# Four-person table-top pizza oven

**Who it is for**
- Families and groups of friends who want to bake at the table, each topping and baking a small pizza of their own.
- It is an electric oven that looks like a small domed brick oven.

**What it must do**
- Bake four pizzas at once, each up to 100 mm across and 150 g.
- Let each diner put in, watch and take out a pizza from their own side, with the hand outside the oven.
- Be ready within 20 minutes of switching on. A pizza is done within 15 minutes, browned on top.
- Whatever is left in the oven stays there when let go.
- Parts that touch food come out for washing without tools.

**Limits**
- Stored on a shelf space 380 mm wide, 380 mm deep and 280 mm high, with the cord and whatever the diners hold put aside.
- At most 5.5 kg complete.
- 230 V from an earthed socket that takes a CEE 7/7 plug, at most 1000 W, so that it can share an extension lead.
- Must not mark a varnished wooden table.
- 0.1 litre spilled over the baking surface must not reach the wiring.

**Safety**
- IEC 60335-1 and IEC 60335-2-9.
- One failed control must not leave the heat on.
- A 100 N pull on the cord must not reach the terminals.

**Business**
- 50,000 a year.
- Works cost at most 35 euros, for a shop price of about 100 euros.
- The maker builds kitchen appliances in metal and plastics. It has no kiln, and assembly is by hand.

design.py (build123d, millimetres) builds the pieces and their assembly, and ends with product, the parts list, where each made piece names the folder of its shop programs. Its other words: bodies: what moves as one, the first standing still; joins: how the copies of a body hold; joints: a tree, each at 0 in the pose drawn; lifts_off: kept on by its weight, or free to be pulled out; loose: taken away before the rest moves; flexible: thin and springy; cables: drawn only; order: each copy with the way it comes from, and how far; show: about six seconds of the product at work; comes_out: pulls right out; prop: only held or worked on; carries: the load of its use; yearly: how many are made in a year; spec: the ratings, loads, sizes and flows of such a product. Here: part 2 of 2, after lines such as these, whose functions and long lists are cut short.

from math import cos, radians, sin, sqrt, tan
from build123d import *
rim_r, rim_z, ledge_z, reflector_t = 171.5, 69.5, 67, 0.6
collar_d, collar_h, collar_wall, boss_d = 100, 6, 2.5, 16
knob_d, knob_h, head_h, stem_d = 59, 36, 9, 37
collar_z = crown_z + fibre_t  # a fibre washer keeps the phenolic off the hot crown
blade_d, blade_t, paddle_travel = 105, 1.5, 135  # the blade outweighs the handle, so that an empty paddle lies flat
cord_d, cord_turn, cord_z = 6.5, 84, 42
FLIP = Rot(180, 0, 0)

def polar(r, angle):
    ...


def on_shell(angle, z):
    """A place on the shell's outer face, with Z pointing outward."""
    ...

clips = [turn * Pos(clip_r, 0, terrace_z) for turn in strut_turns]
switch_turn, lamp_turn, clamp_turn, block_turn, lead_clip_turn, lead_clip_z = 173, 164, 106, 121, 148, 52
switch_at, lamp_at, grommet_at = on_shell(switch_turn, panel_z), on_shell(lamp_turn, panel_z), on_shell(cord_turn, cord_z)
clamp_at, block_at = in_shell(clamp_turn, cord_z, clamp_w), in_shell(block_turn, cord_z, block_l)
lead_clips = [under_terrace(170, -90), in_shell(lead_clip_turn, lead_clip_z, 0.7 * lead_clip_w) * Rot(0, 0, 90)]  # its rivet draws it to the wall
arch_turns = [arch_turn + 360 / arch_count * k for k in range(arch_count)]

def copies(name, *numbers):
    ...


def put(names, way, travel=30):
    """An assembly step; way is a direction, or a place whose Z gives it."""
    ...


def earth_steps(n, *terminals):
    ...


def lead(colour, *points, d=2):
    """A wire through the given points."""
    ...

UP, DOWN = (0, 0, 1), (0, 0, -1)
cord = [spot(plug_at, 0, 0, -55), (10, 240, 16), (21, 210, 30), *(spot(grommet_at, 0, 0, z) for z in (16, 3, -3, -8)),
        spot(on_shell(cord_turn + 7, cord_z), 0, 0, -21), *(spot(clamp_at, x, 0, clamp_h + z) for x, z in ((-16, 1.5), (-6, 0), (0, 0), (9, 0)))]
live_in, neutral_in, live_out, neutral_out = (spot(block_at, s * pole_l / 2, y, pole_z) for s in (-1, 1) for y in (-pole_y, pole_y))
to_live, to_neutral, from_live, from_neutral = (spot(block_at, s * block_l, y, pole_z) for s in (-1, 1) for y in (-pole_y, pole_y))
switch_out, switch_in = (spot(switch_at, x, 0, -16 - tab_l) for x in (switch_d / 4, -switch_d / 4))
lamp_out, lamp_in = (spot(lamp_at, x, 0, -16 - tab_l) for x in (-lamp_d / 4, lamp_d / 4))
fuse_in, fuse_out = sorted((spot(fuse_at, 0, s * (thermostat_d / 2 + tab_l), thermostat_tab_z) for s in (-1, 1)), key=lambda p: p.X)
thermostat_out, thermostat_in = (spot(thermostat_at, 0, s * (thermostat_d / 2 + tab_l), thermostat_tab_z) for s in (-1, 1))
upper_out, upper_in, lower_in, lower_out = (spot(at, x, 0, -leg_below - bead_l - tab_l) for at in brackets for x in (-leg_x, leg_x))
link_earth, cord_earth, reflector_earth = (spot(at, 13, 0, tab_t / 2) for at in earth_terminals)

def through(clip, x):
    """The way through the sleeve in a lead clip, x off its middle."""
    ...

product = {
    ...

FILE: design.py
    "cables": [
        # Only the first stretch of the 1.5 m cord is drawn
        lead("black", *cord, d=cord_d),
        lead("brown", *cord, to_live, live_in), lead("blue", *cord, to_neutral, neutral_in),
        lead("green", *cord, (-62, 140, 33), (-62, 112, 27), cord_earth),  # the longest core, so that it comes taut last
        # The leads inside are glass-braided and rated for 250 C, are cut to length, and have insulated flag receptacles
        lead("green", link_earth, (-98, 62, 29), (-70, 44, 30), (-30, 66, 33), reflector_earth),
        lead("brown", live_out, from_live, *through(lead_clips[1], -1.1), (-146, 58, 48), (-140, 32, 47), switch_in),
        lead("blue", neutral_out, from_neutral, (-114, 110, 37), *through(lead_clips[1], 1.1), (-135, 58, 39), lamp_out),
        lead("blue", lamp_out, (-124, 30, 31), lower_out),
        lead("blue", neutral_out, from_neutral, (-86, 118, 27), (-45, 112, 27), upper_out),
        lead("brown", switch_out, (-137, 28, 31), lamp_in),
        lead("brown", switch_out, (-112, 30, 27), (-78, 8, 33), *through(lead_clips[0], -1.1), (-36, 20, 38), fuse_in),
        # The upper heater grills as long as the oven is on; the thermostat holds the plate's heat with the lower one
        lead("brown", fuse_out, (26, 72, 33), upper_in), lead("brown", fuse_out, (28, 62, 34), (27, 24, 42), thermostat_in),
        lead("brown", thermostat_out, (-36, 0, 45), *through(lead_clips[0], 1.1)[::-1], (-80, -2, 33), lower_in),
    ],
    "order": [
        {"group": "upper element", "steps": [put(["Upper heater-1"], UP), put(["Heater bracket-1"], DOWN)]},
        {"group": "lower element", "steps": [put(["Lower heater-1"], UP), put(["Heater bracket-2"], DOWN)]},
        put(["Shell-1"], UP), put(copies("Strut", 1, 2, 3, 4), DOWN),
        *({"group": f"lead holder {n}", "steps": [put(copies("Lead clip", n), UP), put(copies("Lead sleeve", n), at.y_axis.direction)]}
          for n, at in enumerate(lead_clips, 1)),
        put(["@lead holder 2"], lead_clips[1]), put(["Rivet-8"], on_shell(lead_clip_turn, 0)),
        put(["Switch-1", "Switch rocker-1"], switch_at), put(["Neon lamp-1"], lamp_at), put(["Grommet-1"], grommet_at),
        put(["Terminal block-1", *copies("Terminal pole", 1, 2)], block_at), put(["Wiring screw-3"], block_at * FLIP), put(["Wiring nut-3"], block_at),
        put(["Plug-1"], UP),  # its cord is led in through the grommet
        put(["Cord clamp-1"], clamp_at), put(["Cord clamp-2"], clamp_at), put(copies("Wiring screw", 1, 2), clamp_at * FLIP),
        put(copies("Wiring nut", 1, 2), clamp_at), *earth_steps(1, 1, 2),
        {"group": "sensor", "steps": [put(["Thermostat spring-1"], UP), put(["Thermostat-1", "Thermostat cap-1"], DOWN), put(copies("Rivet", 1, 2), UP)]},
        {"group": "hearth", "steps": [
            put(["Reflector-1"], UP), put(["@sensor"], DOWN, 40), put(["Thermal fuse-1", "Thermal fuse cap-1"], DOWN), put(["@lead holder 1"], DOWN),
            put(copies("Rivet", 3, 4, 5, 6, 7), UP), *earth_steps(2, 3),
            put(copies("Heater gasket", 1, 2), UP), put(["@lower element"], UP, 50), put(["@upper element"], UP, 50),
            put(copies("Toothed washer", *range(5, 11)), DOWN), put(copies("Bracket screw", *range(1, 7)), DOWN)]},
        put(["@hearth"], UP, 70),
        *({"put": copies("Heater clip", n), "path": [at.x_axis.direction * 11, (0, 0, 40)]} for n, at in enumerate(clips, 1)),
        put(copies("Clip screw", 1, 2, 3, 4), UP),
        # The base is turned over and wired in the open; the pan, which carries no wiring, closes it
        {"group": "cover", "steps": [
            put(["Bottom pan-1"], UP), put(copies("Foot", 1, 2, 3, 4), DOWN), put(copies("Foot screw", 1, 2, 3, 4), UP), put(copies("Pad", 1, 2, 3, 4), DOWN)]},
        put(["@cover"], DOWN), put(copies("Toothed washer", *range(11, 15)), DOWN), put(copies("Pan screw", 1, 2, 3, 4), DOWN),
        {"put": ["Baking plate-1"], "path": [(0, 0, 14), (0, -2 * rim_r, 0)]},
        {"group": "handle", "steps": [put(["Knob insert-1"], UP), put(["Knob-1"], UP)]},
        {"group": "hood", "steps": [
            put(["Dome-1"], UP), put(["Fibre washer-2"], UP), put(["Collar-1"], UP), put(["@handle"], UP),
            *(put(copies(name, 1), DOWN, 150) for name in ("Fibre washer", "Dome liner", "Broad washer", "Spring washer", "Knob screw"))]},
        put(["@hood"], UP, 110),
        *(step for n, turn in enumerate(arch_turns, 1) for step in (
            {"group": f"peel {n}", "steps": [
                put(copies("Rod", n), UP), put(copies("Grip", n), UP), put(copies("Blade", n), DOWN),
                *(put(copies(name, n - 2), UP) for name in ("Pizza", "Topping") if n > 2)]},
            put([f"@peel {n}"], polar(1, turn), paddle_travel))),
    ],
    "show": [
        {"move": {"switch": -24}, "seconds": 0.3},
        {"move": {"draw 3": paddle_travel, "draw 4": paddle_travel}, "seconds": 1},
        {"move": {"switch": 0}, "seconds": 0.3},
        {"light": True, "seconds": 0.5},
        {"move": {"draw 3": 0, "draw 4": 0}, "seconds": 1},
        {"move": {"draw 1": paddle_travel, "draw 2": paddle_travel}, "seconds": 0.8},
        {"move": {"draw 1": 0, "draw 2": 0}, "seconds": 0.8},
        {"move": {"lift dome": 110}, "seconds": 1},
        {"move": {"lift dome": 0}, "seconds": 1},
    ],
    "carries": [{"on": copies("Blade", 1, 2, 3, 4), "newtons": 6}],  # four pizzas of 150 g
    "spec": {"size": [None, None, collar_z + collar_h + knob_h], "grams": 4700, "volts": 230, "watts": 800,
             "hot": {"Upper heater-1": 640, "Lower heater-1": 670}},
}
